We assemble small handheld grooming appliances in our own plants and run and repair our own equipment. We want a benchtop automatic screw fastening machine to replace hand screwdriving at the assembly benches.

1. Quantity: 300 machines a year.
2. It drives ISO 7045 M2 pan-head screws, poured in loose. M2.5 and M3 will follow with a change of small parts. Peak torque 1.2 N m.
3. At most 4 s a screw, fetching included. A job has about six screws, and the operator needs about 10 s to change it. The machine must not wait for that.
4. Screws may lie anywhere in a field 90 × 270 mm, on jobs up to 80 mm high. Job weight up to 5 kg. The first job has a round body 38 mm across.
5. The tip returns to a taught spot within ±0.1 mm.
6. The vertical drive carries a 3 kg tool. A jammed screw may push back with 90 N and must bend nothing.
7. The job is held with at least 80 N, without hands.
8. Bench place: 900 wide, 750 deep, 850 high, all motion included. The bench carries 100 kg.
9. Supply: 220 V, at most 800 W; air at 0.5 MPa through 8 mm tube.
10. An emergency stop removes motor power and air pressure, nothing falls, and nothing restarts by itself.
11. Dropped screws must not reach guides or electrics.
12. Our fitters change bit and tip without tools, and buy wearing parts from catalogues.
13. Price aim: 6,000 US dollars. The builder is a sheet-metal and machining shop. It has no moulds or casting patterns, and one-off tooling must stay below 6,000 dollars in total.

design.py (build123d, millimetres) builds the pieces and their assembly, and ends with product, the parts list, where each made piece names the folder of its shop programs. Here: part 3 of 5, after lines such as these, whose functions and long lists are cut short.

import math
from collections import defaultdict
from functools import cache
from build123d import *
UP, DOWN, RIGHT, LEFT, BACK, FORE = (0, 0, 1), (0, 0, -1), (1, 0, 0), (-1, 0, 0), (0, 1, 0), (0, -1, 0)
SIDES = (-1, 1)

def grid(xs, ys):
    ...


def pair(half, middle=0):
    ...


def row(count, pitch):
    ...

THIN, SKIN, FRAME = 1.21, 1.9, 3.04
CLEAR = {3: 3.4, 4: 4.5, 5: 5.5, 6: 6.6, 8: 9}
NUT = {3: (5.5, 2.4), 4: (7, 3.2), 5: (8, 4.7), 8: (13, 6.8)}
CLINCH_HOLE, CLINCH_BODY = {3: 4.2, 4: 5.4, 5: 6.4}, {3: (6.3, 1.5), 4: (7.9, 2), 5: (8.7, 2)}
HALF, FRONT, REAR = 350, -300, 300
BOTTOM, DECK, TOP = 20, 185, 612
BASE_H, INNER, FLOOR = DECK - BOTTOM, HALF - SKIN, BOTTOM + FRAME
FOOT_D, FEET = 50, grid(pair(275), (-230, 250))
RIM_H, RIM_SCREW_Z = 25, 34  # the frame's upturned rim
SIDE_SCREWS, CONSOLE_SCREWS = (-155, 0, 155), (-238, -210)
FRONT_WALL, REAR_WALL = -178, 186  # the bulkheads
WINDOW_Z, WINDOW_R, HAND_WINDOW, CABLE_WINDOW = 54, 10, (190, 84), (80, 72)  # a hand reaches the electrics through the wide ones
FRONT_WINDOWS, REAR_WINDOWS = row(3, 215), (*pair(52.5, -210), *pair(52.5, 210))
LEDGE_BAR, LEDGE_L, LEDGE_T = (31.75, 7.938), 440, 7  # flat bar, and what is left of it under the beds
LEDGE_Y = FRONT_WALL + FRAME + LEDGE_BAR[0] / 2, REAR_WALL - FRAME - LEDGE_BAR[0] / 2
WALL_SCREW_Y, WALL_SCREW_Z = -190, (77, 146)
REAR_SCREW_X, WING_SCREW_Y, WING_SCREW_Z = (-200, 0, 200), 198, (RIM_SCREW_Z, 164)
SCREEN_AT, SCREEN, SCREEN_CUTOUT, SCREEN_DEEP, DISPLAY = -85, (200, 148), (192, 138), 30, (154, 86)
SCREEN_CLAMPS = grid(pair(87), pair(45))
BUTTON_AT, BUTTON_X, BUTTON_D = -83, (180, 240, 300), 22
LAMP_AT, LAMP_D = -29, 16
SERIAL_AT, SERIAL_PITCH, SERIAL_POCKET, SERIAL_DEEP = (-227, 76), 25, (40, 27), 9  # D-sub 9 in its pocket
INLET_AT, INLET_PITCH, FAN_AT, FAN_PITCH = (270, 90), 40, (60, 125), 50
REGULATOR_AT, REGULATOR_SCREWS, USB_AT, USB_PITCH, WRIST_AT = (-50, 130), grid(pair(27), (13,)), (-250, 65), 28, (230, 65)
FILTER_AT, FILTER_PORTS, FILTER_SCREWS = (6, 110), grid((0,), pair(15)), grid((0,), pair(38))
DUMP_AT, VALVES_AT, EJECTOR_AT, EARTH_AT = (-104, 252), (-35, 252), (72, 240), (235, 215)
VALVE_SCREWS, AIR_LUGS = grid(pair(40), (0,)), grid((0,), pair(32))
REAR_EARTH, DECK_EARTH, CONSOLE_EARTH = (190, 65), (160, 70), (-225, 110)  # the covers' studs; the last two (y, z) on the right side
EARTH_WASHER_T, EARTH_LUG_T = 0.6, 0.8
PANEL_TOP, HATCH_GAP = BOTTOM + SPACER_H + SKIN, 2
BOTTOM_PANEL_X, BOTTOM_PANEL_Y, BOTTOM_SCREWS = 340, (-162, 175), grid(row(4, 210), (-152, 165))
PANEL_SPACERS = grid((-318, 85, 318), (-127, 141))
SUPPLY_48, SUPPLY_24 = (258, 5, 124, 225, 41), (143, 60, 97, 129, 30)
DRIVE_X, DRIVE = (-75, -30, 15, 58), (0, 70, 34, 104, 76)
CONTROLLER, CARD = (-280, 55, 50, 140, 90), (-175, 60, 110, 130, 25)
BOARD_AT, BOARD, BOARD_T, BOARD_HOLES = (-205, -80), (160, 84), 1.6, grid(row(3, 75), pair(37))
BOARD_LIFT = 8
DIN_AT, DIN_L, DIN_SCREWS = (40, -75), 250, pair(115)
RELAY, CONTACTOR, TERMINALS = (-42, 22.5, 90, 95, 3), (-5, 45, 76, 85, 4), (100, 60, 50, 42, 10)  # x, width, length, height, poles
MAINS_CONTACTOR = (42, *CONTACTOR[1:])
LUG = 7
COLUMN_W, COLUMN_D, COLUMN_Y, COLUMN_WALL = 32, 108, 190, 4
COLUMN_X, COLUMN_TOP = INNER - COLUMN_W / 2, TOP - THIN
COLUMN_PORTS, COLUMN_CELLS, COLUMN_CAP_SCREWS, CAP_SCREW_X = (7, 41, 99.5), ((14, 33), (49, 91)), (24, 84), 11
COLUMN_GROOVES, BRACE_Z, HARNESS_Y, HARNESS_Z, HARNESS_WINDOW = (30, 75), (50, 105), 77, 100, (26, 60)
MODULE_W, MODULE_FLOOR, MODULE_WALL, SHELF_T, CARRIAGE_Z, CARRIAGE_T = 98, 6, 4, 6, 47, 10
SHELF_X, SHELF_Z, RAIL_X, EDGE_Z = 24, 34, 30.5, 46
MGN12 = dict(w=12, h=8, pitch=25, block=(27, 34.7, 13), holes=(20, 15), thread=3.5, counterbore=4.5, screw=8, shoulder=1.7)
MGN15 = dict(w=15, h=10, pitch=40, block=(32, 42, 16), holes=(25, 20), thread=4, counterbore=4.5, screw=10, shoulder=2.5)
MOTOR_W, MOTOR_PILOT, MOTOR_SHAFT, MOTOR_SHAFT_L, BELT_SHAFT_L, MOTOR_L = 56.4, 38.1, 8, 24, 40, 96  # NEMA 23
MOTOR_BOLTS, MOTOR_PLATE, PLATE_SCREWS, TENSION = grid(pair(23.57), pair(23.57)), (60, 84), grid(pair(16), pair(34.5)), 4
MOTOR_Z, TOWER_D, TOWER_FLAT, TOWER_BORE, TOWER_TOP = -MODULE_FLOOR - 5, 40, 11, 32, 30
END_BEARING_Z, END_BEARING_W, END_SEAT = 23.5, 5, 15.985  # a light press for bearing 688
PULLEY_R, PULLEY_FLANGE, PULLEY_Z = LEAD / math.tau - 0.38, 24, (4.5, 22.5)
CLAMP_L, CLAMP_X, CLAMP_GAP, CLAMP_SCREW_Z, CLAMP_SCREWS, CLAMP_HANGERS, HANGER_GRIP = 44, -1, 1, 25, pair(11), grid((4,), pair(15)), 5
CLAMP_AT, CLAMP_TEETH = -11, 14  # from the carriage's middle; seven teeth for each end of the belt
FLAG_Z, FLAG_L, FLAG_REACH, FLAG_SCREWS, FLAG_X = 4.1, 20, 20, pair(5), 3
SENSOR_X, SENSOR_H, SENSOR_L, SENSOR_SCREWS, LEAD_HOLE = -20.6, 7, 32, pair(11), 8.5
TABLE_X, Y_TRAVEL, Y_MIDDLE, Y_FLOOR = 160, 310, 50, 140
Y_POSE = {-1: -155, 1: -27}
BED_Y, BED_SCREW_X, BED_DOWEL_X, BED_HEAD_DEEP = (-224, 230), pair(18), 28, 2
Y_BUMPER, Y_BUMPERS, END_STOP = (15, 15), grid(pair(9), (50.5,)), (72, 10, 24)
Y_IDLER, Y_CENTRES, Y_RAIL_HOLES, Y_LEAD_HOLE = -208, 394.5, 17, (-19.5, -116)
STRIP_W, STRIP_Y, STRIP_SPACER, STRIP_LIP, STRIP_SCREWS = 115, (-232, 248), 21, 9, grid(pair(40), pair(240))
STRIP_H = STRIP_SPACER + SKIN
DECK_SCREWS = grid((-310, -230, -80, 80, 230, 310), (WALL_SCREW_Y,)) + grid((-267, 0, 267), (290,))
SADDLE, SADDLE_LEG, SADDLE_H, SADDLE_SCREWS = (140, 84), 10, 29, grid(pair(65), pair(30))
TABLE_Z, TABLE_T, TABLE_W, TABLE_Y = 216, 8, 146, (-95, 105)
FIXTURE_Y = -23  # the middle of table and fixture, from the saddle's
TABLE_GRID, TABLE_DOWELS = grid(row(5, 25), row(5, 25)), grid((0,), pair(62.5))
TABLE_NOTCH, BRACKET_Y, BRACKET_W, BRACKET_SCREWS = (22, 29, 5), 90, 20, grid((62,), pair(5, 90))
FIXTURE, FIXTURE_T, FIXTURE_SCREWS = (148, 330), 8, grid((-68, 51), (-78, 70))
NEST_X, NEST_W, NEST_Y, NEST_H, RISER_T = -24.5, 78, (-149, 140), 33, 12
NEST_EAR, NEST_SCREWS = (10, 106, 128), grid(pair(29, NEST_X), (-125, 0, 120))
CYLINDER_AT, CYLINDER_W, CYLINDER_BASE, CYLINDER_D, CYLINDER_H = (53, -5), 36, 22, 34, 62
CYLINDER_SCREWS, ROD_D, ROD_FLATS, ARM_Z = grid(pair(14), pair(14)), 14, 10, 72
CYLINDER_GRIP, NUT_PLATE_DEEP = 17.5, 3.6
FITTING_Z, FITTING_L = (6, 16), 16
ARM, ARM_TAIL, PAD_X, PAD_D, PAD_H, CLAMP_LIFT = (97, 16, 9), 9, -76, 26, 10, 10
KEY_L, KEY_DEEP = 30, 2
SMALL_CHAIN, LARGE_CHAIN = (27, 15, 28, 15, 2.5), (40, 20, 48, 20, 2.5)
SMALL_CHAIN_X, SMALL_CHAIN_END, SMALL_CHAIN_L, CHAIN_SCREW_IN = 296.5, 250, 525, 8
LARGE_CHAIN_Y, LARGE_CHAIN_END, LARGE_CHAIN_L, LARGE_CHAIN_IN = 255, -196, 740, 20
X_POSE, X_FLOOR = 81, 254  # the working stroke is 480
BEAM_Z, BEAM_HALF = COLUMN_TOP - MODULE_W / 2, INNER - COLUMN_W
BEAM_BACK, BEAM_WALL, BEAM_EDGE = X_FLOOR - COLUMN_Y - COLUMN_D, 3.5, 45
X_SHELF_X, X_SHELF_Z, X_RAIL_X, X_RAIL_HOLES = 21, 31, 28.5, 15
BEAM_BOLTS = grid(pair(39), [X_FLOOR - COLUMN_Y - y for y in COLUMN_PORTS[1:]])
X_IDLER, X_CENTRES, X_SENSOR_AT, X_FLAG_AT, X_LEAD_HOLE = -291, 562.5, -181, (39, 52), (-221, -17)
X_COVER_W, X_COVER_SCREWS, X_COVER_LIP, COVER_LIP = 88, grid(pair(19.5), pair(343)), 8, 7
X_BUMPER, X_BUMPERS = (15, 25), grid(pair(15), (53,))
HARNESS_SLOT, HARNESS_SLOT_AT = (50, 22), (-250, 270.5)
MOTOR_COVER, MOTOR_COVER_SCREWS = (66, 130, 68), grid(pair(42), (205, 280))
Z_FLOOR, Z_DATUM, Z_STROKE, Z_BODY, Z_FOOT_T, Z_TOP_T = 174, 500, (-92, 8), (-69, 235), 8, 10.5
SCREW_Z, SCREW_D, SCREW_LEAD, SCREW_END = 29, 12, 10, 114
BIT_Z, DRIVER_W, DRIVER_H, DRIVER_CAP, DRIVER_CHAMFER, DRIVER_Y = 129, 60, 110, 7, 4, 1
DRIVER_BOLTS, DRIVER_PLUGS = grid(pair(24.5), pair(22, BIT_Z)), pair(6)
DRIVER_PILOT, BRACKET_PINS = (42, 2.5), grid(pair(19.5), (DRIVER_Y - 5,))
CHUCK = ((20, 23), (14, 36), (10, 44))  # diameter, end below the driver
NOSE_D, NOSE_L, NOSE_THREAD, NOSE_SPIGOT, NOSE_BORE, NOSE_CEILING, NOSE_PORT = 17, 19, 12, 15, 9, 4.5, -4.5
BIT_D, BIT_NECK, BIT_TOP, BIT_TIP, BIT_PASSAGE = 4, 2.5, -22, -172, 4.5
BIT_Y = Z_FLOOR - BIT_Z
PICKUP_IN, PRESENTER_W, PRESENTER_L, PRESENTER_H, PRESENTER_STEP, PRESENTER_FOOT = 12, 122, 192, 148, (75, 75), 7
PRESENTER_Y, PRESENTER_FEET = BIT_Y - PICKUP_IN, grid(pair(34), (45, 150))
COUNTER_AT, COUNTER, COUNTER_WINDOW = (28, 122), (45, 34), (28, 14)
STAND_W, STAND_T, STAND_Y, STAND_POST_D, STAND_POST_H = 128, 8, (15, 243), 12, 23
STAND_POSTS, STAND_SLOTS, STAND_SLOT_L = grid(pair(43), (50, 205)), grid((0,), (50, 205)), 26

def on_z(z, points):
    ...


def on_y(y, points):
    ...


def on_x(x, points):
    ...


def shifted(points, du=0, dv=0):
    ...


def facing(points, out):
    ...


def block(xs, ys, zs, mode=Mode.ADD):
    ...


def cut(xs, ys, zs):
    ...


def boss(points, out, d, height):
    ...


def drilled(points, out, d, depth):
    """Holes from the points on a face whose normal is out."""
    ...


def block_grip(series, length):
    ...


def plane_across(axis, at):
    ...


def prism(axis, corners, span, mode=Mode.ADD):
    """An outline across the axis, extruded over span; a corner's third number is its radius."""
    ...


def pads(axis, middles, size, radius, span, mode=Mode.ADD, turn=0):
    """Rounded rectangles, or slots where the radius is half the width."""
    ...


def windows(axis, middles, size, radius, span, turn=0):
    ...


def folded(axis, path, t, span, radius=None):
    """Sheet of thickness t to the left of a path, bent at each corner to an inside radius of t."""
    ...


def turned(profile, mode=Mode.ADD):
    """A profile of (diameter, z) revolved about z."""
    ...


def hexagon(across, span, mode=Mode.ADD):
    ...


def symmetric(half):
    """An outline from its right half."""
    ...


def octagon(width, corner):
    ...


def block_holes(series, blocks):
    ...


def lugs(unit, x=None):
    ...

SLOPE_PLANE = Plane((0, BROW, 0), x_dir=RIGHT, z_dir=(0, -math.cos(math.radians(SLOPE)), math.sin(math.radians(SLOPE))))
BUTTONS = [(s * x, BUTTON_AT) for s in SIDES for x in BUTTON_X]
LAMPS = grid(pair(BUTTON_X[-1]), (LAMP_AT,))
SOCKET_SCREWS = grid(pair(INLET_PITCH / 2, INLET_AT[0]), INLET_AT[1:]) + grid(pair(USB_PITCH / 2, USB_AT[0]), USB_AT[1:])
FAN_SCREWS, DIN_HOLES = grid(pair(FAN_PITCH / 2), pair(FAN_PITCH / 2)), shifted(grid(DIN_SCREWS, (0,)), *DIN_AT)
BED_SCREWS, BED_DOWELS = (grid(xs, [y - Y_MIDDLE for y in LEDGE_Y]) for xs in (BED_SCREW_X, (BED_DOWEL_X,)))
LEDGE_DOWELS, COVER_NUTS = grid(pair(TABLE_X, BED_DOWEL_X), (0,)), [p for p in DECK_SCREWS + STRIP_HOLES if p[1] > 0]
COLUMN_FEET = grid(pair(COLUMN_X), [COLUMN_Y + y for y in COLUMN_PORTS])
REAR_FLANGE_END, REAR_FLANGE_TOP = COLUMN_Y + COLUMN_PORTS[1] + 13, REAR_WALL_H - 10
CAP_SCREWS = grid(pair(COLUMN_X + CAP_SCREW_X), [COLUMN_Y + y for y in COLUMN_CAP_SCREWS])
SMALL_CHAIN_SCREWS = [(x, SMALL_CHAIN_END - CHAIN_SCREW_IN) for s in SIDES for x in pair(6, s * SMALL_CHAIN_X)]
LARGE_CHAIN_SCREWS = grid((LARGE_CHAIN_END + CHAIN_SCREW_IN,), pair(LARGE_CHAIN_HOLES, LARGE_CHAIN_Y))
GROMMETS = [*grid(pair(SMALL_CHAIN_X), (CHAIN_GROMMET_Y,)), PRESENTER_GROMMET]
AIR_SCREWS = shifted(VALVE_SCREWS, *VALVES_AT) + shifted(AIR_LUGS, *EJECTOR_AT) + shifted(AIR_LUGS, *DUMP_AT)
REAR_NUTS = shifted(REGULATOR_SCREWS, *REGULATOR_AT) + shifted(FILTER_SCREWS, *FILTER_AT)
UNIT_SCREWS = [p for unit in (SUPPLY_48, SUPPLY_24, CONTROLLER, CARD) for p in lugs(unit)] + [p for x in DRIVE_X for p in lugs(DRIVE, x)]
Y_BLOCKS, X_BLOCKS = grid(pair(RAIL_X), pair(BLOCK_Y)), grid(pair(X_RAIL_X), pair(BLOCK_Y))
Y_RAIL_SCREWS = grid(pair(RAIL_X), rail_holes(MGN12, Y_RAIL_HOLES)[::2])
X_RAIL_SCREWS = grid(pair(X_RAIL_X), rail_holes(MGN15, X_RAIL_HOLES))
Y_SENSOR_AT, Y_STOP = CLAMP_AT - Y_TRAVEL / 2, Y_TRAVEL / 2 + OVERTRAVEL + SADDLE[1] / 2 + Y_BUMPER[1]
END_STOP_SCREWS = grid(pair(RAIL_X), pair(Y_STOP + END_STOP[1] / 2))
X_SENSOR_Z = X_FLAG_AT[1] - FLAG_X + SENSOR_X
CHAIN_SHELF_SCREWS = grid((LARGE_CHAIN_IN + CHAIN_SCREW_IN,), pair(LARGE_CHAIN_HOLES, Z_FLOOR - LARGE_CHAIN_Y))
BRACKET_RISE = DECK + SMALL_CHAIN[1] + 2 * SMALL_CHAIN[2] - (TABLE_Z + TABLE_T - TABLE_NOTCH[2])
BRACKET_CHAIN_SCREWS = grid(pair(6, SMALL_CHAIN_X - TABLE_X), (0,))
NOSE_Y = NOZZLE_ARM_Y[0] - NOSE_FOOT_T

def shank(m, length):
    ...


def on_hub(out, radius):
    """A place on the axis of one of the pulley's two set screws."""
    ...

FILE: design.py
@cache
def make_driver_nose():
    with BuildPart() as cap:
        prism("z", octagon(DRIVER_W + 1, DRIVER_CHAMFER - 1), (0, DRIVER_CAP))
        boss([(0, 0, 0)], DOWN, *DRIVER_PILOT)
        drilled([(0, 0, DRIVER_CAP)], UP, CHUCK[0][0] + 0.06, DRIVER_CAP + DRIVER_PILOT[1])
        drilled(on_z(0, shifted(DRIVER_BOLTS, 0, -BIT_Z)), DOWN, 4, DRIVER_CAP)
    return cap.part


@cache
def make_driver_top():
    with BuildPart() as cap:
        prism("z", octagon(DRIVER_W + 1, DRIVER_CHAMFER - 1), (DRIVER_H - DRIVER_CAP, DRIVER_H))
        chamfer(cap.faces().sort_by(Axis.Z)[-1].edges(), 1.5)
    return cap.part


@cache
def make_driver_plug():
    with BuildPart() as plug:
        turned([(0, 0), (11.5, 0), (11.5, 3), (9.5, 3), (9.5, 5), (11.5, 5), (11.5, 13), (9, 14), (9, 18), (0, 18)])
    return plug.part


@cache
def make_spindle():
    (large, first), (middle, second), (small, end) = CHUCK
    with BuildPart() as spindle:
        turned([(BIT_D, -end), (small - 1, -end), (small, 0.5 - end), (small, -second), (middle, -second), (middle, -first), (large - 2, -first), (large, 1 - first), (large, DRIVER_CAP + 0.05), (30, DRIVER_CAP + 0.05),
                (30, 86.95), (0, 86.95), (0, BIT_TOP - DRIVER_Y), (BIT_D, BIT_TOP - DRIVER_Y)])
        block((1.5, BIT_D), pair(1.5), (BIT_TOP - DRIVER_Y - 5, BIT_TOP - DRIVER_Y))  # drives the bit's flat
        block((-BIT_D, -1.6), pair(0.8), pair(0.8, BIT_TOP - DRIVER_Y - 9))  # the quick chuck's sprung ball
    return spindle.part


@cache
def make_bit():
    neck = NOSE_Y + NOSE_CEILING + 0.5
    with BuildPart() as bit:
        turned([(0, BIT_TIP), (0.8, BIT_TIP), (BIT_NECK, BIT_TIP + 2.2), (BIT_NECK, neck), (BIT_D, neck + 1.5), (BIT_D, BIT_TOP - 10), (BIT_D - 1, BIT_TOP - 10), (BIT_D - 1, BIT_TOP - 8),
                (BIT_D, BIT_TOP - 8), (BIT_D, BIT_TOP), (0, BIT_TOP)])
        cut((1.5, BIT_D), pair(BIT_D), (BIT_TOP - 5, BIT_TOP))
        with PolarLocations(0.3, 4):  # cross tip, PH0
            with Locations((0, 0.3, BIT_TIP)):
                Box(2, 2, 4, align=Align.MIN, mode=Mode.SUBTRACT)
    return bit.part


@cache
def make_barb():
    with BuildPart() as barb:
        hexagon(7, (0, 3))
        turned([(0, -2.8), (5, -2.8), (5, 1), (3, 1), (3, 8), (0, 8)])
        drilled([(0, 0, 8)], UP, 2, 10.8)
    return barb.part


# Swing clamp


@cache
def make_cylinder():
    with BuildPart() as body:
        pads("z", [(0, 0)], (CYLINDER_W, CYLINDER_W), 1, (0, CYLINDER_BASE))
        turned([(0, CYLINDER_BASE), (CYLINDER_D - 0.4, CYLINDER_BASE), (CYLINDER_D - 0.4, CYLINDER_H - 1), (CYLINDER_D - 2.4, CYLINDER_H), (0, CYLINDER_H)])
        drilled([(0, 0, CYLINDER_H)], UP, ROD_D + 0.06, CYLINDER_H - 10)
        drilled([(0, 0, 10)], DOWN, 25.06, 12 + CLAMP_LIFT)
        drilled(on_z(CYLINDER_BASE, CYLINDER_SCREWS), UP, CLEAR[3], CYLINDER_BASE)
        drilled(on_z(CYLINDER_BASE, CYLINDER_SCREWS), UP, 5.8, CYLINDER_BASE - CYLINDER_GRIP)
        drilled(on_y(CYLINDER_W / 2, grid((0,), FITTING_Z)), BACK, 5, 4.5)  # ports M5
    return body.part


@cache
def make_speed_controller():
    """It throttles the air that leaves the cylinder; the needle, with its lock nut, points along x."""
    with BuildPart() as valve:
        hexagon(8, (0, 3))
        turned([*shank(5, 3.5), (5, 3), (9, 3), (9, FITTING_L - 2), (7.5, FITTING_L - 2), (7.5, FITTING_L), (0, FITTING_L)])
        for start, d, length in ((0, 7, 8), (8, 3, 3), (11, 5, 3)):
            boss([(start, 0, 8)], RIGHT, d, length)
    return valve.part


@cache
def make_piston():
    with BuildPart() as piston:
        turned([(ROD_D + 0.06, 10), (25, 10), (25, 22), (10.06, 22), (10.06, 13.03), (ROD_D + 0.06, 13.03)])
    return piston.part


@cache
def make_cylinder_rod():
    top = ARM_Z + KEY_DEEP
    with BuildPart() as rod:
        turned([(0, 10), (ROD_D, 10), (ROD_D, 13), (10, 13), (10, 22), (ROD_D, 22), (ROD_D, top), (0, top)])
        for s in SIDES:
            cut(pair(ROD_D), (s * ROD_FLATS / 2, s * ROD_D), (ARM_Z - 0.5, top))
        drilled([(0, 0, top)], UP, 6, 12)
    return rod.part


# Drag chains


def chain_loop(spec, length, fixed, moving):
    """Where the loop's centre lies; both runs point toward +x."""
    return (length - math.pi * spec[2] + fixed + moving) / 2


def chain(spec, length, fixed, moving):
    width, height, radius, pitch, wall = spec
    loop, middle = chain_loop(spec, length, fixed, moving), height / 2 + radius
    with BuildPart() as links:
        for inset, mode in ((0, Mode.ADD), (wall, Mode.SUBTRACT)):
            outer, inner = radius + height / 2 - inset, radius - height / 2 + inset
            with BuildSketch(plane_across("y", inset - width / 2)):
                with BuildLine():
                    Polyline((loop, middle - outer), (fixed, middle - outer), (fixed, middle - inner), (loop, middle - inner))
                    Polyline((loop, middle + outer), (moving, middle + outer), (moving, middle + inner), (loop, middle + inner))
                    for r in (outer, inner):
                        CenterArc((loop, middle), r, -90, 180)
                make_face()
            extrude(amount=width - 2 * inset, dir=BACK, mode=mode)
        pivots = []
        for run in range(pitch, length, pitch):
            turn = min(max((run - loop + fixed) / radius, 0), math.pi)
            ahead = min(run - loop + fixed, 0) if turn < math.pi else loop - fixed + math.pi * radius - run
            pivots.append(Location((loop + ahead + radius * math.sin(turn), 0, middle - radius * math.cos(turn)), (0, -math.degrees(turn), 0)))
        with Locations(*pivots[1:-1]):
            with Locations((0, 0, height / 2)):  # gaps between the cross bars
                Box(0.4 * pitch, width - 2 * wall - 1, 2 * wall + 2, mode=Mode.SUBTRACT)
            with Locations((0, 0, -height / 2)):
                Box(1.5, width + 2, 2 * wall + 1, mode=Mode.SUBTRACT)
            with Locations((0, -width / 2, 0), (0, width / 2, 0)):  # seams between the links
                Box(0.8, 1.2, height + 2, mode=Mode.SUBTRACT)
        cut((fixed, fixed + pitch), pair(width / 2 - wall), (wall, height))
    return links.part


def small_chain_ends(side):
    return -SMALL_CHAIN_END, -(Y_MIDDLE + Y_POSE[side] + FIXTURE_Y + BRACKET_Y + BRACKET_W / 2)


def small_chain_nuts(side):
    return on_z(SMALL_CHAIN[1] + 2 * SMALL_CHAIN[2], [(small_chain_ends(side)[1] + BRACKET_W / 2, x + TABLE_X - SMALL_CHAIN_X) for x, _ in BRACKET_CHAIN_SCREWS])


@cache
def make_small_chain(side):
    with BuildPart() as links:
        add(chain(SMALL_CHAIN, SMALL_CHAIN_L, *small_chain_ends(side)))
        drilled(on_z(0, [(-y, x - SMALL_CHAIN_X) for x, y in SMALL_CHAIN_SCREWS if x > 0]), DOWN, CLEAR[3], SMALL_CHAIN[4])
        drilled(small_chain_nuts(side), UP, CLEAR[3], SMALL_CHAIN[4])
    return links.part


@cache
def make_large_chain():
    (width, height, radius, pitch, wall), end = LARGE_CHAIN, X_POSE + LARGE_CHAIN_IN
    with BuildPart() as links:
        add(chain(LARGE_CHAIN, LARGE_CHAIN_L, LARGE_CHAIN_END, end))
        cut((end, end + pitch - 4), pair(width / 2 - wall), (2 * radius + wall, 2 * radius + height))
        drilled(on_z(0, shifted(LARGE_CHAIN_SCREWS, 0, -LARGE_CHAIN_Y)), DOWN, CLEAR[3], wall)
        drilled(on_z(2 * radius, [(X_POSE + x, Z_FLOOR - z - LARGE_CHAIN_Y) for x, z in CHAIN_SHELF_SCREWS]), DOWN, CLEAR[3], wall)
    return links.part


# Console devices: z = 0 is the panel's face


@cache
def make_screen():
    with BuildPart() as screen:
        pads("z", [(0, 0)], SCREEN, 1.5, (0, 3))
        pads("z", [(0, 0)], [size - 2 for size in SCREEN_CUTOUT], 2, (-SCREEN_DEEP, 0))
        cut(pair(DISPLAY[0] / 2), pair(DISPLAY[1] / 2), (2, 3))
        drilled(on_z(-SCREEN_DEEP, SCREEN_CLAMPS), DOWN, 4, 8)
    return screen.part

@cache
def make_display():
    with BuildPart() as glass:
        block(pair(DISPLAY[0] / 2), pair(DISPLAY[1] / 2), (2, 2.6))
    return glass.part


@cache
def make_screen_clamp():
    with BuildPart() as clamp:
        prism("y", [(-5, -SCREEN_DEEP), (-5, -SCREEN_DEEP - 3), (14, -SCREEN_DEEP - 3), (14, -SKIN), (10, -SKIN), (10, -SCREEN_DEEP)], pair(6))
        drilled([(0, 0, -SCREEN_DEEP)], UP, CLEAR[4], 3)
    return clamp.part


def panel_barrel(d):
    turned([(0, -14), (d, -14), (d, 0), (0, 0)])
    block(pair(0.4 * d), pair(0.27 * d), (-1.7 * d, -14))


@cache
def make_button():
    with BuildPart() as button:
        panel_barrel(BUTTON_D)
        turned([(0, 0), (29.5, 0), (29.5, 7), (27, 10), (22, 10), (22, 6), (0, 6)])
    return button.part


@cache
def make_button_cap():
    with BuildPart() as cap:
        turned([(0, 6), (21.6, 6), (21.6, 9), (20, 9.8), (0, 9.8)])
    return cap.part


@cache
def make_buzzer():
    with BuildPart() as buzzer:
        panel_barrel(BUTTON_D)
        turned([(0, 0), (29.5, 0), (29.5, 5), (28, 5), (28, 11), (25, 13), (20, 13), (20, 12), (17, 12), (17, 13), (12, 13), (12, 12), (9, 12), (9, 13), (4, 13), (4, 11), (0, 11)])
    return buzzer.part


@cache
def make_stop_body():
    with BuildPart() as body:
        panel_barrel(BUTTON_D)
        turned([(0, 0), (31, 0), (31, 10), (27, 13), (0, 13)])
    return body.part


@cache
def make_stop_head():
    with BuildPart() as head:
        turned([(0, 13), (22, 13), (22, 16), (40, 17), (40, 28), (0, 28)])
        fillet(head.edges().filter_by(GeomType.CIRCLE).sort_by(Axis.Z)[-1], 4)
    return head.part


@cache
def make_lamp():
    with BuildPart() as lamp:
        panel_barrel(LAMP_D)
        turned([(0, 0), (20, 0), (20, 3), (18, 5), (15, 5), (15, 3), (0, 3)])
    return lamp.part


@cache
def make_lamp_lens():
    with BuildPart() as lens:
        turned([(0, 3), (15, 3), (15, 5), (12, 6), (0, 6)])
    return lens.part


# Electrics and air


def flanged_socket(flange, body, deep, pitch):
    """z = 0 is the sheet's face; two M3 screws hold it."""
    pads("z", [(0, 0)], flange, 2, (0, 2))
    pads("z", [(0, 0)], body, 2, (-deep, 0))
    drilled(on_z(2, grid(pair(pitch / 2), (0,))), UP, CLEAR[3], 2)


@cache
def make_serial_socket():
    with BuildPart() as socket:
        pads("z", [(0, 0)], (31, 12.5), 2, (-SKIN - 6, -SKIN))  # behind the sheet, with threaded inserts
        pads("z", [(0, 0)], (17, 10), 2, (-10, -SKIN))
        prism("z", symmetric([(7, -4, 2), (8.2, 4, 2)]), (-SKIN, 4))
        drilled(on_z(-SKIN, grid(pair(SERIAL_PITCH / 2), (0,))), UP, 3, 6)
    return socket.part


@cache
def make_usb_socket():
    with BuildPart() as socket:
        flanged_socket((36, 17), (13, 13), 20, USB_PITCH)
        cut(pair(4.2), pair(3.8), (-8, 2))
    return socket.part


@cache
def make_inlet():
    with BuildPart() as inlet:
        flanged_socket((48, 58), (27, 47), 40, INLET_PITCH)
        prism("z", symmetric([(12, -22), (12, -10), (7, -5)]), (-14, 2), Mode.SUBTRACT)  # IEC 60320 C14
        block(pair(10), (8, 21), (2, 6))
        block(pair(12), (-3, 5), (2, 3))
    return inlet.part


@cache
def make_wrist_socket():
    with BuildPart() as socket:
        turned([(0, -14), (8, -14), (8, 0), (13, 0), (13, 5), (4, 5), (4, -10), (0, -10)])
    return socket.part


@cache
def make_fan():
    with BuildPart() as fan:
        pads("z", [(0, 0)], (60, 60), 4, (0, 15))
        turned([(26, 0), (57, 0), (57, 15), (26, 15)], Mode.SUBTRACT)
        with PolarLocations(21, 7):
            with Locations(Location((0, 0, 7.5), (35, 0, 0))):
                Box(17, 1.2, 12)
        drilled(on_z(15, FAN_SCREWS), UP, 4.3, 15)
    return fan.part


@cache
def make_regulator():
    with BuildPart() as unit:
        block(pair(33), (5, 21), (0, 2))
        pads("z", [(0, 0)], (40, 36), 4, (0, 42))
        boss([(0, 18, 22)], BACK, 28, 30)
        boss([(0, -18, 22)], FORE, 32, 55)
        boss([(0, 0, 42)], UP, 30, 10)
        boss([(20, 0, 28)], RIGHT, 14, 18)
        boss([(0, 0, 0)], DOWN, 12, 12)
        drilled([(38, 0, 28)], RIGHT, 8, 15)  # push-in fitting for 8 mm tube
        drilled(on_z(2, REGULATOR_SCREWS), UP, CLEAR[4], 2)
    return unit.part


@cache
def make_vacuum_filter():
    with BuildPart() as unit:
        pads("z", [(0, 0)], (20, 90), 3, (0, 2))
        pads("z", [(0, 0)], (28, 52), 4, (0, 20))
        boss([(0, 0, 20)], UP, 24, 26)  # the bowl, which unscrews with the element
        boss(on_z(0, FILTER_PORTS), DOWN, 10, 12)
        drilled(on_z(2, FILTER_SCREWS), UP, CLEAR[4], 2)
    return unit.part


def unit_case(unit):
    """A closed case with a lug at each end."""
    _, _, width, length, height = unit
    block(pair(width / 2), pair(length / 2), (0, height))
    block(pair(8), pair(length / 2 + 2 * LUG - 3), (0, 2))
    drilled(on_z(2, shifted(lugs(unit), -unit[0], -unit[1])), UP, CLEAR[4], 2)


@cache
def make_supply(unit):
    _, _, width, length, height = unit
    with BuildPart() as supply:
        unit_case(unit)
        cut(pair(width / 2 - 2), (-length / 2, 14 - length / 2), (height / 2, height))
        drilled(on_z(height / 2, grid(row(7, 9.5), (7 - length / 2,))), UP, 7, 2)
        windows("z", grid((0,), row(int(length / 16) - 2, 14)), (width - 30, 4), 2, (height - 1, height))
    return supply.part


@cache
def make_drive(unit):
    _, _, width, length, height = unit
    with BuildPart() as drive:
        unit_case(unit)
        for z in row(int(height / 9) - 1, 9):
            cut((width / 2 - 8, width / 2), pair(length / 2), pair(2.5, height / 2 + z))
        pads("z", grid((-4,), row(4, 24)), (10, 20), 1, (height, height + 8))  # keyed plugs: step, supply, motor, encoder
    return drive.part


@cache
def make_card():
    _, _, width, length, height = CARD
    with BuildPart() as card:
        unit_case(CARD)
        pads("z", grid(pair(width / 2 - 8), row(4, 30)), (10, 26), 1, (height, height + 8))
    return card.part


@cache
def make_din_rail():
    with BuildPart() as bar:
        folded("x", [(-17.5, 6.5), (-13.5, 6.5), (-13.5, 0), (13.5, 0), (13.5, 6.5), (17.5, 6.5)], 1, pair(DIN_L / 2), 0.5)  # EN 60715, 35 x 7.5
        drilled(on_z(1, grid(DIN_SCREWS, (0,))), UP, CLEAR[4], 1)
    return bar.part


@cache
def make_rail_unit(sizes):
    _, width, length, height, poles = sizes
    with BuildPart() as unit:
        prism("x", symmetric([(length / 2, 4), (length / 2, 0.7 * height), (length / 2 - 14, 0.7 * height), (length / 2 - 14, height)]), pair(width / 2))
        prism("x", symmetric([(15, 4), (15, 6.5), (17.5, 6.5), (17.5, 7.5)]), pair(width / 2), Mode.SUBTRACT)
        drilled(on_z(0.7 * height, grid(row(poles, width / poles), pair(length / 2 - 7))), UP, 4, 3)
    return unit.part


@cache
def make_valves():
    with BuildPart() as valves:
        block(pair(46), pair(20), (0, 2))
        block(pair(33), pair(28), (0, 18))
        pads("z", grid(row(3, 20), (0,)), (18, 76), 2, (18, 44))
        boss(on_z(44, grid(row(3, 20), pair(8))), UP, 10, 8)
        drilled(on_z(2, VALVE_SCREWS), UP, CLEAR[4], 2)
    return valves.part


@cache
def make_ejector():
    with BuildPart() as ejector:
        block(pair(8), pair(38), (0, 2))
        block(pair(15), pair(26), (0, 30))
        boss(on_z(30, grid((0,), pair(16))), UP, 10, 8)
        drilled(on_z(2, AIR_LUGS), UP, CLEAR[4], 2)
    return ejector.part


@cache
def make_dump_valve():
    with BuildPart() as valve:
        block(pair(8), pair(38), (0, 2))
        block(pair(15), pair(26), (0, 34))
        pads("z", [(0, -14)], (22, 22), 2, (34, 58))  # coil
        boss([(0, 16, 34)], UP, 12, 8)  # inlet
        boss([(-15, 0, 20)], LEFT, 10, 10)  # silencer
        drilled(on_z(2, AIR_LUGS), UP, CLEAR[4], 2)
    return valve.part


# Screw presenter: its origin is under the middle of its front


def presenter_outline(proud):
    (step_y, step_z), low = PRESENTER_STEP, PRESENTER_FOOT
    return [(-proud, low), (PRESENTER_L + proud, low), (PRESENTER_L + proud, PRESENTER_H + proud, 3), (step_y - proud, PRESENTER_H + proud, 9), (step_y - proud, step_z + proud), (-proud, step_z + proud, 2)]


@cache
def make_presenter_case():
    (step_y, step_z), half = PRESENTER_STEP, PRESENTER_W / 2 - 2.5
    with BuildPart() as case:
        prism("x", presenter_outline(0), pair(half))
        boss(on_z(0, PRESENTER_FEET), UP, 14, PRESENTER_FOOT)
        cut(pair(15), (0, 20), (46, step_z))
        cut((-11, 9), (step_y - 2, step_y + 10), (step_z, 94))
        cut(pair(half - 2), (step_y + 18, PRESENTER_L - 42), (100, PRESENTER_H))  # hopper
        boss(on_y(0, grid(row(3, 27), (28.5,))), FORE, 8, 1.5)
        drilled(on_y(-1.5, grid(row(3, 27), (28.5,))), FORE, 3, 1.2)
    return case.part


@cache
def make_presenter_side():
    with BuildPart() as side:
        prism("x", presenter_outline(0.8), pair(1.25))
    return side.part


@cache
def make_presenter_screw():
    with BuildPart() as head:
        turned([(0, 0), (5.5, 0), (5.5, 0.3), (3.5, 0.8), (0, 0.8)])
        for size in ((3, 0.7), (0.7, 3)):
            cut(pair(size[0] / 2), pair(size[1] / 2), (0.3, 0.8))
    return head.part


@cache
def make_presenter_lid():
    with BuildPart() as lid:
        block(pair(PRESENTER_W / 2 - 3), (PRESENTER_STEP[0] + 16, PRESENTER_L - 40), (PRESENTER_H, PRESENTER_H + 1.5))
        drilled([(36, PRESENTER_STEP[0] + 45, PRESENTER_H + 1.5)], UP, 16, 1.5)
    return lid.part


@cache
def make_presenter_switch():
    with BuildPart() as switch:
        prism("y", [(28, PRESENTER_H), (49, PRESENTER_H), (49, PRESENTER_H + 2), (44, PRESENTER_H + 5), (32, PRESENTER_H + 2), (28, PRESENTER_H + 2)], (PRESENTER_L - 28, PRESENTER_L - 13))
    return switch.part


@cache
def make_counter():
    face = PRESENTER_STEP[0]
    with BuildPart() as counter:
        pads("y", [COUNTER_AT], COUNTER, 2, (face - 1, face))
    return counter.part


@cache
def make_counter_window():
    face = PRESENTER_STEP[0] - 1
    with BuildPart() as window:
        pads("y", shifted([COUNTER_AT], 0, 8), COUNTER_WINDOW, 0.5, (face - 0.6, face))
    return window.part


@cache
def make_counter_key():
    with BuildPart() as key:
        boss([(0, PRESENTER_STEP[0] - 1, COUNTER_AT[1] - 9)], FORE, 7, 1)
    return key.part


@cache
def make_pickup_plate():
    step_y, step_z = PRESENTER_STEP
    with BuildPart() as plate:
        prism("z", symmetric([(18, -1, 2), (20, 6), (37, 6, 2), (37, 26, 2), (20, 28), (16, 44, 4)]), (step_z, step_z + 2))
        boss([(0, 26, step_z + 2)], UP, 34, 1.5)  # turntable
        drilled([(0, PICKUP_IN, step_z + 3.5)], UP, 2.2, 3.5)
        block(pair(3), (40, step_y + 8), (step_z, step_z + 5))  # feed rail and head guide
        block((10, 17), (48, step_y), (step_z, step_z + 24))
        block((3, 10), (50, 60), (step_z, step_z + 8))
        block((21, 31), (step_y - 4, step_y), (step_z + 18, step_z + 28))
        block((17, 21), (step_y - 2, step_y), (step_z + 19, step_z + 23))
        boss([(14, 48, step_z + 19), (26, step_y - 4, step_z + 23)], FORE, 5.5, 3)
    return plate.part


@cache
def make_pickup_sensor():
    with BuildPart() as sensor:
        pads("z", [(0, PICKUP_IN)], (13, 10), 2, (PRESENTER_STEP[1] + 2, PRESENTER_STEP[1] + 8))
    return sensor.part


@cache
def make_escapement():
    with BuildPart() as body:
        block(pair(15), (6, 20), (46, PRESENTER_STEP[1]))
        cut(pair(5), (6, 12), (58, PRESENTER_STEP[1]))
        boss(on_y(6, grid(pair(9), (52,))), FORE, 5, 3)
    return body.part


# Where each copy lies, what it moves with, and the order of assembly
# Screws and nuts on moving bodies, set screws, idler posts and bumpers go in with medium threadlocker, which is listed as no join

places, bodies, joins, order = defaultdict(list), defaultdict(list, frame=[]), [], [[]]
HERE = Location()


def way(frame, vector):
    return [round(v, 4) for v in (frame * Pos(vector)).position - frame.position]


def point(frame, *xyz):
    return [round(v, 4) for v in (frame * Pos(*xyz)).position]


def put(piece, body, *spots):
    names = [f"{piece}-{len(places[piece]) + k + 1}" for k in range(len(spots))]
    places[piece] += spots
    bodies[body] += names
    return names


def step(names, frame=HERE, out=None, travel=40, **words):
    order[-1].append({"put": names, **({"from": way(frame, out), "travel": travel} if out else {}), **words})
    return names


def fit(piece, body, frame, spots=(HERE,), out=UP, travel=40, **words):
    return step(put(piece, body, *[frame * spot for spot in spots]), frame, out, travel, **words)


def screws(kind, m, length, body, frame, points, out=UP):
    return fit(f"{kind} screw M{m}x{length}", body, frame, facing(points, out), out, length + 2)


def spots(points):
    return [Pos(p) for p in points]


def join(firsts, seconds, how):
    joins.extend([a, b, how] for a, b in zip(firsts, seconds * len(firsts) if len(seconds) == 1 else seconds))


def aside():
    """Starts a group that is built on the bench."""
    order.append([])


def bring(group, frame, out=UP, travel=60, **words):
    steps = order.pop()
    order[-1].append({"group": group, "steps": steps})
    step(["@" + group], frame, out, travel, **words)


def guides(name, series, frame, level, rail_at, holes, blocks, fixed, moving, run_in):
    fit(f"{name} rail", fixed, frame, spots(on_z(level, rail_at)))
    screws("Cap", 3, series["screw"], fixed, frame, on_z(level + series["h"] - series["counterbore"], holes))
    for y in sorted({y for _, y in blocks}):
        fit(f"{name} block", moving, frame, spots(on_z(level, [b for b in blocks if b[1] == y])), BACK, run_in)


def onto_blocks(series, blocks, length, body, frame, level):
    screws("Cap", 3, length, body, frame, on_z(level + block_grip(series, length), block_holes(series, blocks)))


def clinch(m, sheet, frame, points, out=DOWN, body="frame"):
    # They are pressed in before the sheet is coated
    join(fit(f"Clinch nut M{m}", body, frame, facing(points, out), out, 5), sheet, "press")


def earth_stack(frame, level, *pieces):
    for piece in pieces:
        fit(piece, "frame", frame, [Pos(0, 0, level)], travel=15 - level)
        level += {"Earth washer": EARTH_WASHER_T, "Earth lug": EARTH_LUG_T, "Earth nut": NUT[5][1]}[piece]


def earth_stud(cover, at, inward):
    """A screw through a clinch nut, which is pressed into the bare sheet and masked from the coat."""
    frame, = facing(at, inward)
    clinch(5, cover, HERE, at, inward)
    screws("Button", 5, 12, "frame", frame, [(0, 0, -SKIN)], DOWN)
    earth_stack(frame, CLINCH_BODY[5][1], "Earth lug", "Earth washer", "Earth nut")


def flag(body, frame, piece="Flag"):
    fit(piece, body, frame, out=DOWN)
    screws("Button", 3, 5, body, frame, on_z(-THIN, grid((0,), FLAG_SCREWS)), DOWN)


def sensor(body, frame, out=UP, length=12, **words):
    fit("Sensor", body, frame, out=out, **words)
    screws("Button", 3, length, body, frame, on_z(SENSOR_H, grid((0,), SENSOR_SCREWS)))


def lead_bush(wall, body, frame, at, out):
    join(fit("Lead bush", body, frame, facing([at], out), out, 10), wall, "press")


def pins(piece, holder, body, frame, points, toward=UP, out=None):
    """Pressed into the holder, from the points toward the other part."""
    join(fit(piece, body, frame, facing(points, toward), out or toward, 14), holder, "press")


def bumpers(piece, body, frame, points, out):
    fit(piece, body, frame, facing(points, out), out, 10)


def cable_ties(piece, body, corners):
    # One on the middle of each leg. They ride on the cables, and are listed with the nearer body
    legs = [(Vector(a), Vector(b)) for a, b in zip(corners, corners[1:])]
    fit(piece, body, HERE, [Plane((a + b) / 2, x_dir=(b - a).cross(Vector(UP).cross(b - a)), z_dir=b - a).location for a, b in legs], None, in_place="tied")


def clamp_lines(s):
    """Corners of the clamp's tubes and lead, from the chain's end along its bracket."""
    inner = SMALL_CHAIN_X - TABLE_X
    return [point(TABLES[s], s * x, BRACKET_Y + y, z) for x, y, z in ((inner, 40, 31), (inner - 6, 40, 2), (inner - 24, 20, 9), (inner - 50, 10, 12), (inner - 64, -20, 27))]


def belt_drive(axis, frame, idler_y, centres):
    """Idler on its post, and the motor on its slotted plate, with its pulley between two bearings."""
    wheel, rotor, at = f"{axis} idler", f"{axis} rotor", frame * Pos(0, idler_y)
    fit("Idler post", "frame", at)
    aside()
    idler = fit("Idler", wheel, at)
    for z, out in ((PULLEY_Z[0], DOWN), (PULLEY_Z[1] - 5, UP)):
        if out == UP:
            fit("Idler sleeve", "frame", at, [Pos(0, 0, PULLEY_Z[0] + 5)], travel=15)
        outer, inner = put("Idler bearing outer", wheel, at * Pos(0, 0, z)), put("Idler bearing inner", "frame", at * Pos(0, 0, z))
        step(outer + inner, at, out, 10)
        join(outer, idler, "press")
    bring(f"{axis} idler", at)
    fit("E-clip", "frame", at, [Pos(0, 0, PULLEY_Z[1])], LEFT, 8)
    at = frame * Pos(0, idler_y + centres)
    aside()
    plate = fit("Motor plate", "frame", at)
    outer, inner = put("End bearing outer", "frame", at * Pos(0, 0, END_BEARING_Z)), put("End bearing inner", rotor, at * Pos(0, 0, END_BEARING_Z))
    step(outer + inner, at, DOWN, 45)
    join(outer, plate, "press")
    aside()
    step(put("Belt motor", "frame", at * Pos(0, 0, MOTOR_Z)) + put("Belt rotor", rotor, at * Pos(0, 0, MOTOR_Z)))
    fit("Pulley", rotor, at)
    for out in (RIGHT, BACK):
        fit("Set screw", rotor, at, facing([on_hub(out, MOTOR_SHAFT / 2 + 4.5)], out), out, 8)
    bring(f"{axis} motor and pulley", at, DOWN, 45)
    screws("Sunk", 4, 12, "frame", at, on_z(-MODULE_FLOOR, MOTOR_BOLTS))
    bring(f"{axis} motor", at, DOWN, 80)
    screws("Cap", 4, 10, "frame", at, on_z(MOTOR_Z, PLATE_SCREWS), DOWN)


def belt_clamp(body, carriage, flagged=True):
    # The open belt is led round both wheels, and its ends are shut in the clamp before this goes under the carriage; here it is threaded in afterwards
    frame = carriage * Pos(0, CLAMP_AT)
    aside()
    fit("Belt clamp", body, frame)
    fit("Pressure plate", body, frame, [Pos(PULLEY_R + CLAMP_GAP, 0, 0)], RIGHT)
    screws("Cap", 4, 12, body, frame, on_x(PULLEY_R + CLAMP_GAP + FRAME, grid(CLAMP_SCREWS, (CLAMP_SCREW_Z + 1,))), RIGHT)
    if flagged:
        flag(body, frame * Pos(FLAG_X, 0, FLAG_Z))
    bring(f"{body} clamp", frame, DOWN)
    screws("Cap", 4, 12, body, frame, on_z(CARRIAGE_Z + HANGER_GRIP, CLAMP_HANGERS))


ON_DECK, ON_FLOOR, ON_PANEL = Pos(0, 0, DECK), Pos(0, 0, FLOOR), Pos(0, 0, PANEL_TOP)
CONSOLE, ON_REAR = ON_DECK * SLOPE_PLANE.location, lambda x, z: Plane((x, REAR, z), x_dir=LEFT, z_dir=BACK).location
BEAM = Plane((0, X_FLOOR, BEAM_Z), x_dir=DOWN, z_dir=FORE).location
HEAD = Plane((X_POSE, Z_FLOOR, Z_DATUM), x_dir=RIGHT, z_dir=FORE).location
SCREW_AXIS, BIT_AXIS = Pos(X_POSE, Z_FLOOR - SCREW_Z, Z_DATUM), Pos(X_POSE, BIT_Y, Z_DATUM)
HANDS = {-1: "left", 1: "right"}
BEDS = {s: Pos(s * TABLE_X, Y_MIDDLE, Y_FLOOR) for s in SIDES}
TABLES = {s: Pos(s * TABLE_X, Y_MIDDLE + Y_POSE[s] + FIXTURE_Y, TABLE_Z) for s in SIDES}
CYLINDERS = {s: TABLES[s] * Pos(s * CYLINDER_AT[0], CYLINDER_AT[1], TABLE_T + FIXTURE_T) for s in SIDES}
PRESENTER = Pos(0, PRESENTER_Y, DECK + 2 * STAND_T + STAND_POST_H)


def fit_frame():
    floor = fit("Frame floor", "frame", Pos(0, 0, BOTTOM))
    front, rear = fit("Front bulkhead", "frame", ON_FLOOR), fit("Rear bulkhead", "frame", ON_FLOOR)
    join(front + rear, floor, "weld")  # MIG, in stitches, in a jig
    for x in pair(BEAM_HALF - FRAME / 2):
        join(front + rear, fit("Side brace", "frame", ON_FLOOR * Pos(x, 0, REAR_FLANGE_TOP)), "weld")  # from the inner side: the column seats on the outer
    ledges = {}
    for y, wall in zip(LEDGE_Y, (front, rear)):
        ledges[y] = fit("Bed ledge", "frame", Pos(0, y, Y_FLOOR - MODULE_FLOOR), travel=60)
        join(ledges[y], wall, "weld")
    aside()
    bearer = fit("Stand bearer", "frame", ON_DECK * Pos(0, 0, -SKIN))
    clinch(5, bearer, ON_DECK, on_z(-SKIN - FRAME, STAND_SLOTS))
    bring("stand bearer", HERE)
    join(front + rear, bearer, "weld")
    for y, ledge in ledges.items():
        pins("Dowel", ledge, "frame", Pos(0, y, Y_FLOOR - MODULE_FLOOR), on_z(-LEDGE_T, LEDGE_DOWELS))
    fit("Front edge strip", "frame", ON_FLOOR, spots(on_y(FRONT_WALL + FRAME, grid(FRONT_WINDOWS, (WINDOW_Z,)))), BACK, 8)
    fit("Rear edge strip", "frame", ON_FLOOR, spots(on_y(REAR_WALL, grid(REAR_WINDOWS, (WINDOW_Z,)))), BACK, 8)
    fit("Middle edge strip", "frame", ON_FLOOR, [Pos(0, REAR_WALL, WINDOW_Z)], BACK, 8)
    fit("Foot", "frame", HERE, spots(on_z(BOTTOM, FEET)), DOWN)
    fit("Nut M8", "frame", ON_FLOOR, spots(on_z(0, FEET)), travel=14)
    for s in SIDES:
        fit(f"{HANDS[s].title()} column", "frame", Pos(s * COLUMN_X, COLUMN_Y, FLOOR), travel=130)
        screws("Cap", 8, 20, "frame", HERE, on_x(s * (BEAM_HALF - FRAME), grid((COLUMN_Y + COLUMN_PORTS[1],), BRACE_Z)), (-s, 0, 0))
    screws("Cap", 8, 20, "frame", HERE, on_z(BOTTOM, COLUMN_FEET), DOWN)
    windows_at = [Plane((-BEAM_HALF, COLUMN_Y + HARNESS_Y, z), x_dir=BACK, z_dir=RIGHT).location for z in (HARNESS_Z, BEAM_Z)]
    join(fit("Column bush", "frame", HERE, windows_at, RIGHT, 8), ["Left column-1"], "press")


def fit_electrics():
    screws("Cap", 5, 16, "frame", HERE, on_z(BOTTOM, [EARTH_AT]), DOWN)
    earth_stack(ON_FLOOR * Pos(EARTH_AT), 0, "Earth washer", *("Earth lug", "Earth nut") * 2)  # the inlet's earth lies alone under the first nut
    fit("Dump valve", "frame", ON_FLOOR, [Pos(DUMP_AT)])
    fit("Valves", "frame", ON_FLOOR, [Pos(VALVES_AT)])
    fit("Ejector", "frame", ON_FLOOR, [Pos(EJECTOR_AT)])
    fit("Button screw M4x6", "frame", ON_FLOOR, spots(on_z(2, AIR_SCREWS)), travel=170)
    aside()
    fit("Bottom panel", "frame", Pos(0, 0, BOTTOM))
    fit("Panel spacer", "frame", HERE, spots(on_z(BOTTOM, PANEL_SPACERS)), travel=8)
    screws("Button", 4, 6, "frame", HERE, on_z(BOTTOM - SKIN, PANEL_SPACERS), DOWN)
    aside()
    panel = fit("Electrical panel", "frame", ON_PANEL)
    clinch(4, panel, ON_PANEL, on_z(-SKIN, UNIT_SCREWS + DIN_HOLES))
    clinch(3, panel, ON_PANEL, on_z(-SKIN, shifted(BOARD_HOLES, *BOARD_AT)))
    din = ON_PANEL * Pos(DIN_AT)
    top_hat = fit("DIN rail", "frame", din)
    screws("Button", 4, 6, "frame", din, on_z(1, grid(DIN_SCREWS, (0,))))
    for piece, (x, *_) in (("Safety relay", RELAY), ("Contactor", CONTACTOR), ("Contactor", MAINS_CONTACTOR), ("Terminals", TERMINALS)):
        join(fit(piece, "frame", din, [Pos(x - DIN_AT[0], 0)], RIGHT, DIN_AT[0] + DIN_L / 2 + 35 - x), top_hat, "clamp")
    for piece, unit in (("Motor supply", SUPPLY_48), ("Control supply", SUPPLY_24), ("Spindle controller", CONTROLLER), ("Motion card", CARD)):
        fit(piece, "frame", ON_PANEL, [Pos(unit[:2])])
    fit("Stepper drive", "frame", ON_PANEL, spots(grid(DRIVE_X, DRIVE[1:2])))
    screws("Button", 4, 6, "frame", ON_PANEL, on_z(2, UNIT_SCREWS))
    board = ON_PANEL * Pos(BOARD_AT)
    fit("Board spacer", "frame", board, spots(BOARD_HOLES), travel=8)
    fit("IO board", "frame", board, [Pos(0, 0, BOARD_LIFT)])
    screws("Button", 3, 6, "frame", board, on_z(BOARD_LIFT + BOARD_T, BOARD_HOLES))
    bring("electrical panel", HERE)
    screws("Button", 4, 6, "frame", ON_PANEL, on_z(0, PANEL_SPACERS))
    bring("electrics", HERE, DOWN, 130)  # once, with the bare frame on trestles; plugs, fuse and settings are reached behind console and rear cover
    screws("Button", 4, 6, "frame", HERE, on_z(BOTTOM - SKIN, BOTTOM_SCREWS), DOWN)


def fit_rear_cover():
    aside()
    cover = fit("Rear cover", "frame", ON_DECK)
    clinch(4, cover, ON_DECK, on_z(-2 * SKIN, COVER_NUTS))
    clinch(4, cover, HERE, on_y(REAR - SKIN, REAR_NUTS), FORE)
    clinch(3, cover, HERE, on_y(REAR - SKIN, SOCKET_SCREWS), FORE)
    earth_stud(cover, on_y(REAR - SKIN, [REAR_EARTH]), FORE)
    for piece, at, pitch in (("Mains inlet", INLET_AT, INLET_PITCH), ("USB socket", USB_AT, USB_PITCH)):
        fit(piece, "frame", ON_REAR(*at), travel=50)
        screws("Button", 3, 6, "frame", ON_REAR(*at), on_z(2, grid(pair(pitch / 2), (0,))))
    fit("Regulator", "frame", ON_REAR(*REGULATOR_AT))
    screws("Button", 4, 6, "frame", ON_REAR(*REGULATOR_AT), on_z(2, REGULATOR_SCREWS))
    fit("Vacuum filter", "frame", ON_REAR(*FILTER_AT))
    screws("Button", 4, 6, "frame", ON_REAR(*FILTER_AT), on_z(2, FILTER_SCREWS))
    fit("Wrist strap socket", "frame", ON_REAR(*WRIST_AT))
    fit("Fine nut M8", "frame", ON_REAR(*WRIST_AT), facing([(0, 0, -SKIN)], DOWN), DOWN, 15)
    fit("Fan", "frame", ON_REAR(*FAN_AT), [Pos(0, 0, -SKIN - 15)], DOWN)
    screws("Button", 4, 22, "frame", ON_REAR(*FAN_AT), on_z(0, FAN_SCREWS))
    fit("Nut M4", "frame", ON_REAR(*FAN_AT), facing(on_z(-SKIN - 15, FAN_SCREWS), DOWN), DOWN, 8)
    bring("rear cover", HERE, BACK, 120)
    screws("Button", 4, 6, "frame", HERE, on_y(REAR, grid(REAR_SCREW_X, (RIM_SCREW_Z,))), BACK)
    for s in SIDES:
        screws("Button", 4, 8, "frame", HERE, on_x(s * HALF, grid((WING_SCREW_Y,), WING_SCREW_Z)), (s, 0, 0))


def fit_console():
    aside()
    skirt = fit("Console skirt", "frame", ON_DECK)
    join(fit("Console panel", "frame", ON_DECK), skirt, "weld")  # TIG, ground smooth
    serial = Plane((HALF - SERIAL_DEEP, *SERIAL_AT), x_dir=BACK, z_dir=RIGHT).location
    join(fit("Socket pocket", "frame", serial, out=DOWN, travel=15), skirt, "weld")
    screen = CONSOLE * Pos(0, SCREEN_AT)
    step(put("Touchscreen", "frame", screen) + put("Display", "frame", screen), screen, UP)
    fit("Screen clamp", "frame", screen, [Location((x, y, 0), (0, 0, 180 * (x < 0))) for x, y in SCREEN_CLAMPS], DOWN)
    screws("Button", 4, 8, "frame", screen, on_z(-SCREEN_DEEP - 3, SCREEN_CLAMPS), DOWN)
    devices = [("Start button", "Start cap"), ("Next button", "Next cap"), ("Buzzer",), ("Start button", "Start cap"), ("Reset button", "Reset cap"), ("Stop button", "Stop head")]
    for pieces, at in [*zip(devices, BUTTONS), *[(("Lamp", "Lamp lens"), at) for at in LAMPS]]:
        step([name for piece in pieces for name in put(piece, "frame", CONSOLE * Pos(at))], CONSOLE, UP, 45)
    fit("Button nut", "frame", CONSOLE, facing(on_z(-SKIN, BUTTONS), DOWN), DOWN)
    fit("Lamp nut", "frame", CONSOLE, facing(on_z(-SKIN, LAMPS), DOWN), DOWN, 30)
    fit("Serial socket", "frame", serial, out=DOWN, travel=12)
    screws("Button", 3, 6, "frame", serial, on_z(0, grid(pair(SERIAL_PITCH / 2), (0,))))
    earth_stud(skirt, on_x(INNER, [CONSOLE_EARTH]), LEFT)
    bring("console", HERE, FORE, 110)
    for s in SIDES:
        screws("Button", 4, 6, "frame", HERE, on_x(s * HALF, grid(CONSOLE_SCREWS, (RIM_SCREW_Z,))), (s, 0, 0))


def fit_deck():
    aside()
    deck = fit("Deck", "frame", ON_DECK)
    clinch(3, deck, ON_DECK, on_z(-SKIN, SMALL_CHAIN_SCREWS))
    earth_stud(deck, on_x(INNER, [DECK_EARTH]), LEFT)
    fit("Grommet", "frame", ON_DECK, spots(GROMMETS), travel=6)
    bring("deck", HERE, travel=600)
    screws("Button", 4, 6, "frame", ON_DECK, on_z(0, DECK_SCREWS))
    for s in SIDES:
        screws("Button", 4, 6, "frame", HERE, on_x(s * HALF, grid(SIDE_SCREWS, (RIM_SCREW_Z,)) + grid((WALL_SCREW_Y,), WALL_SCREW_Z)), (s, 0, 0))


def fit_y_axis(s):
    bed, table, saddle = BEDS[s], f"{HANDS[s]} table", BEDS[s] * Pos(0, Y_POSE[s])
    aside()
    lead_bush(fit("Y bed", "frame", bed), "frame", bed, (*Y_LEAD_HOLE, -MODULE_FLOOR), DOWN)
    sensor("frame", bed * Pos(SENSOR_X, Y_SENSOR_AT), travel=50)
    guides("Y", MGN12, bed, SHELF_Z, grid(pair(RAIL_X), (0,)), Y_RAIL_SCREWS, shifted(Y_BLOCKS, 0, Y_POSE[s]), "frame", table, 430)
    belt_drive(table, bed, Y_IDLER, Y_CENTRES)
    aside()
    fit("Saddle", table, saddle, [Pos(0, 0, CARRIAGE_Z)])
    belt_clamp(table, saddle)
    bring(f"{HANDS[s]} saddle", bed, None, path=[[0, 70, 0], [0, 0, 60]])
    onto_blocks(MGN12, Y_BLOCKS, 10, table, saddle, CARRIAGE_Z)
    fit("Y belt", "frame", bed, [Pos(0, Y_IDLER)], None, in_place="threaded")
    bring(f"{HANDS[s]} Y module", bed, travel=170)
    screws("Button", 5, 12, "frame", bed, on_z(-BED_HEAD_DEEP, BED_SCREWS))
    for end, name in zip(SIDES, ("front", "rear")):
        stop = bed * Location((0, end * Y_STOP, 0), (0, 0, 90 - 90 * end))
        aside()
        fit("End stop", "frame", stop)
        bumpers("Bumper", "frame", stop, on_y(0, Y_BUMPERS), FORE)
        bring(f"{HANDS[s]} {name} stop", bed)
    screws("Cap", 5, 30, "frame", bed, on_z(SHELF_Z + END_STOP[2], END_STOP_SCREWS))
    strip = ON_DECK * Pos(s * TABLE_X, Y_MIDDLE)
    slits = [Location((side * MODULE_W / 2, sum(BED_Y) / 2, 0), (0, 0, 90 - 90 * side)) for side in SIDES]
    join(fit("Deck seal", "frame", strip, slits, BACK, 460), ["Deck-1"], "glue")  # self-adhesive
    front, rear = ([p for p in STRIP_SCREWS if p[1] * end > 0] for end in SIDES)
    fit("Strip spacer", "frame", strip, spots(on_z(0, rear)), travel=10)
    fit("Cover strip", "frame", strip)
    screws("Button", 4, 8, "frame", strip, on_z(SKIN, front) + on_z(STRIP_H, rear))

def fit_table(s):
    top, table, clamp, hand = TABLES[s], f"{HANDS[s]} table", f"{HANDS[s]} clamp", HANDS[s].title()
    handed = lambda points: [(s * x, y) for x, y in points]
    turn = Rot(0, 0, 90 - 90 * s)
    plate = fit("Table", table, top)
    screws("Cap", 5, 12, table, top, on_z(TABLE_T - 5.2, shifted(SADDLE_SCREWS, 0, -FIXTURE_Y)))
    pins("Dowel", plate, table, top, on_z(0, TABLE_DOWELS))
    fit(f"{hand} chain", "frame", Location((s * SMALL_CHAIN_X, 0, DECK), (0, 0, -90)), travel=90)
    screws("Button", 3, 6, "frame", ON_DECK, on_z(SMALL_CHAIN[4], [p for p in SMALL_CHAIN_SCREWS if p[0] * s > 0]))
    bracket = top * Pos(0, BRACKET_Y, TABLE_T - TABLE_NOTCH[2]) * turn
    fit("Chain bracket", table, bracket)
    screws("Button", 3, 6, table, bracket, on_z(FRAME, shifted(BRACKET_SCREWS, 0, -BRACKET_Y)))
    fit("Nut M3", table, bracket, spots(on_z(BRACKET_RISE - SMALL_CHAIN[4] - NUT[3][1], BRACKET_CHAIN_SCREWS)), (0, s, 0), 20)
    screws("Button", 3, 10, table, bracket, on_z(BRACKET_RISE + FRAME, BRACKET_CHAIN_SCREWS))
    fixture, cylinder = top * Pos(0, 0, TABLE_T), CYLINDERS[s]
    aside()
    fit(f"{hand} fixture plate", table, fixture)
    fit("Nest riser", table, fixture, [Pos(0, 0, FIXTURE_T) if s > 0 else Location((0, 0, FIXTURE_T + RISER_T), (0, 180, 0))])
    fit(f"{hand} nest", table, fixture, [Pos(0, 0, FIXTURE_T + RISER_T)])
    screws("Sunk", 5, 30, table, fixture, on_z(0, handed(NEST_SCREWS)), DOWN)
    aside()
    step(put("Cylinder", table, cylinder) + put("Piston", f"{HANDS[s]} piston", cylinder) + put("Cylinder rod", clamp, cylinder))
    fit("Speed controller", table, cylinder, [Plane((0, CYLINDER_W / 2, z), x_dir=(s, 0, 0), z_dir=BACK).location for z in FITTING_Z], BACK, 6)
    bring(f"{clamp} cylinder", cylinder)
    fit("Nut plate", table, cylinder, [Pos(0, 0, NUT_PLATE_DEEP - FRAME - FIXTURE_T)], DOWN, 8)
    screws("Cap", 3, 25, table, cylinder, on_z(CYLINDER_GRIP, CYLINDER_SCREWS))
    arm = cylinder * Pos(0, 0, ARM_Z) * turn
    aside()
    fit("Clamp arm", clamp, arm)
    fit("Clamp pad", clamp, arm, facing([(PAD_X, 0, 0)], DOWN), DOWN, 10)
    bring(f"{clamp} arm", arm)
    screws("Cap", 6, 16, clamp, arm, [(0, 0, ARM[2])])
    bring(f"{HANDS[s]} fixture", top, travel=30)
    screws("Cap", 4, 10, table, fixture, on_z(FIXTURE_T - 4.2, handed(FIXTURE_SCREWS)))
    cable_ties("Tube tie", table, clamp_lines(s)[2:4])


def fit_x_axis():
    carriage, body = BEAM * Pos(0, X_POSE), "x carriage"
    aside()
    lead_bush(fit("Beam", "frame", BEAM), "frame", BEAM, (MODULE_W / 2, *X_LEAD_HOLE), RIGHT)
    guides("X", MGN15, BEAM, X_SHELF_Z, grid(pair(X_RAIL_X), (0,)), X_RAIL_SCREWS, shifted(X_BLOCKS, 0, X_POSE), "frame", body, 290)
    belt_drive("x", BEAM, X_IDLER, X_CENTRES)
    aside()
    fit("X carriage", body, carriage)
    belt_clamp(body, carriage, flagged=False)
    bring("X carriage", BEAM, None, path=[[-70, 0, 0], [0, -60, 0]])
    onto_blocks(MGN15, X_BLOCKS, 8, body, carriage, CARRIAGE_Z)
    fit("X belt", "frame", BEAM, [Pos(0, X_IDLER)], None, in_place="threaded")
    sensor("frame", BEAM * Plane((MODULE_W / 2, X_SENSOR_AT, X_SENSOR_Z), x_dir=UP, z_dir=RIGHT).location)
    back = BEAM * Pos(0, 0, BEAM_BACK)
    fit("X motor cover", "frame", back, out=DOWN, travel=80)
    screws("Button", 4, 8, "frame", back, on_z(-THIN, MOTOR_COVER_SCREWS), DOWN)
    bring("beam", HERE, travel=120)
    for s in SIDES:
        screws("Cap", 8, 35, "frame", BEAM, on_y(s * (INNER - 8.5), BEAM_BOLTS), (0, s, 0))
        bumpers("X bumper", "frame", BEAM, on_y(s * BEAM_HALF, X_BUMPERS), (0, -s, 0))
    front = BEAM * Pos(0, 0, X_FLOOR - COLUMN_Y)
    fit("Beam front cover", "frame", front)
    screws("Button", 3, 8, "frame", front, on_z(SKIN, X_COVER_SCREWS))
    fit("Beam top cover", "frame", Pos(0, 0, TOP))
    screws("Button", 4, 8, "frame", HERE, on_z(TOP, CAP_SCREWS))
    join(fit("Harness bush", "frame", Pos(*HARNESS_SLOT_AT, TOP), travel=10), ["Beam-1"], "press")
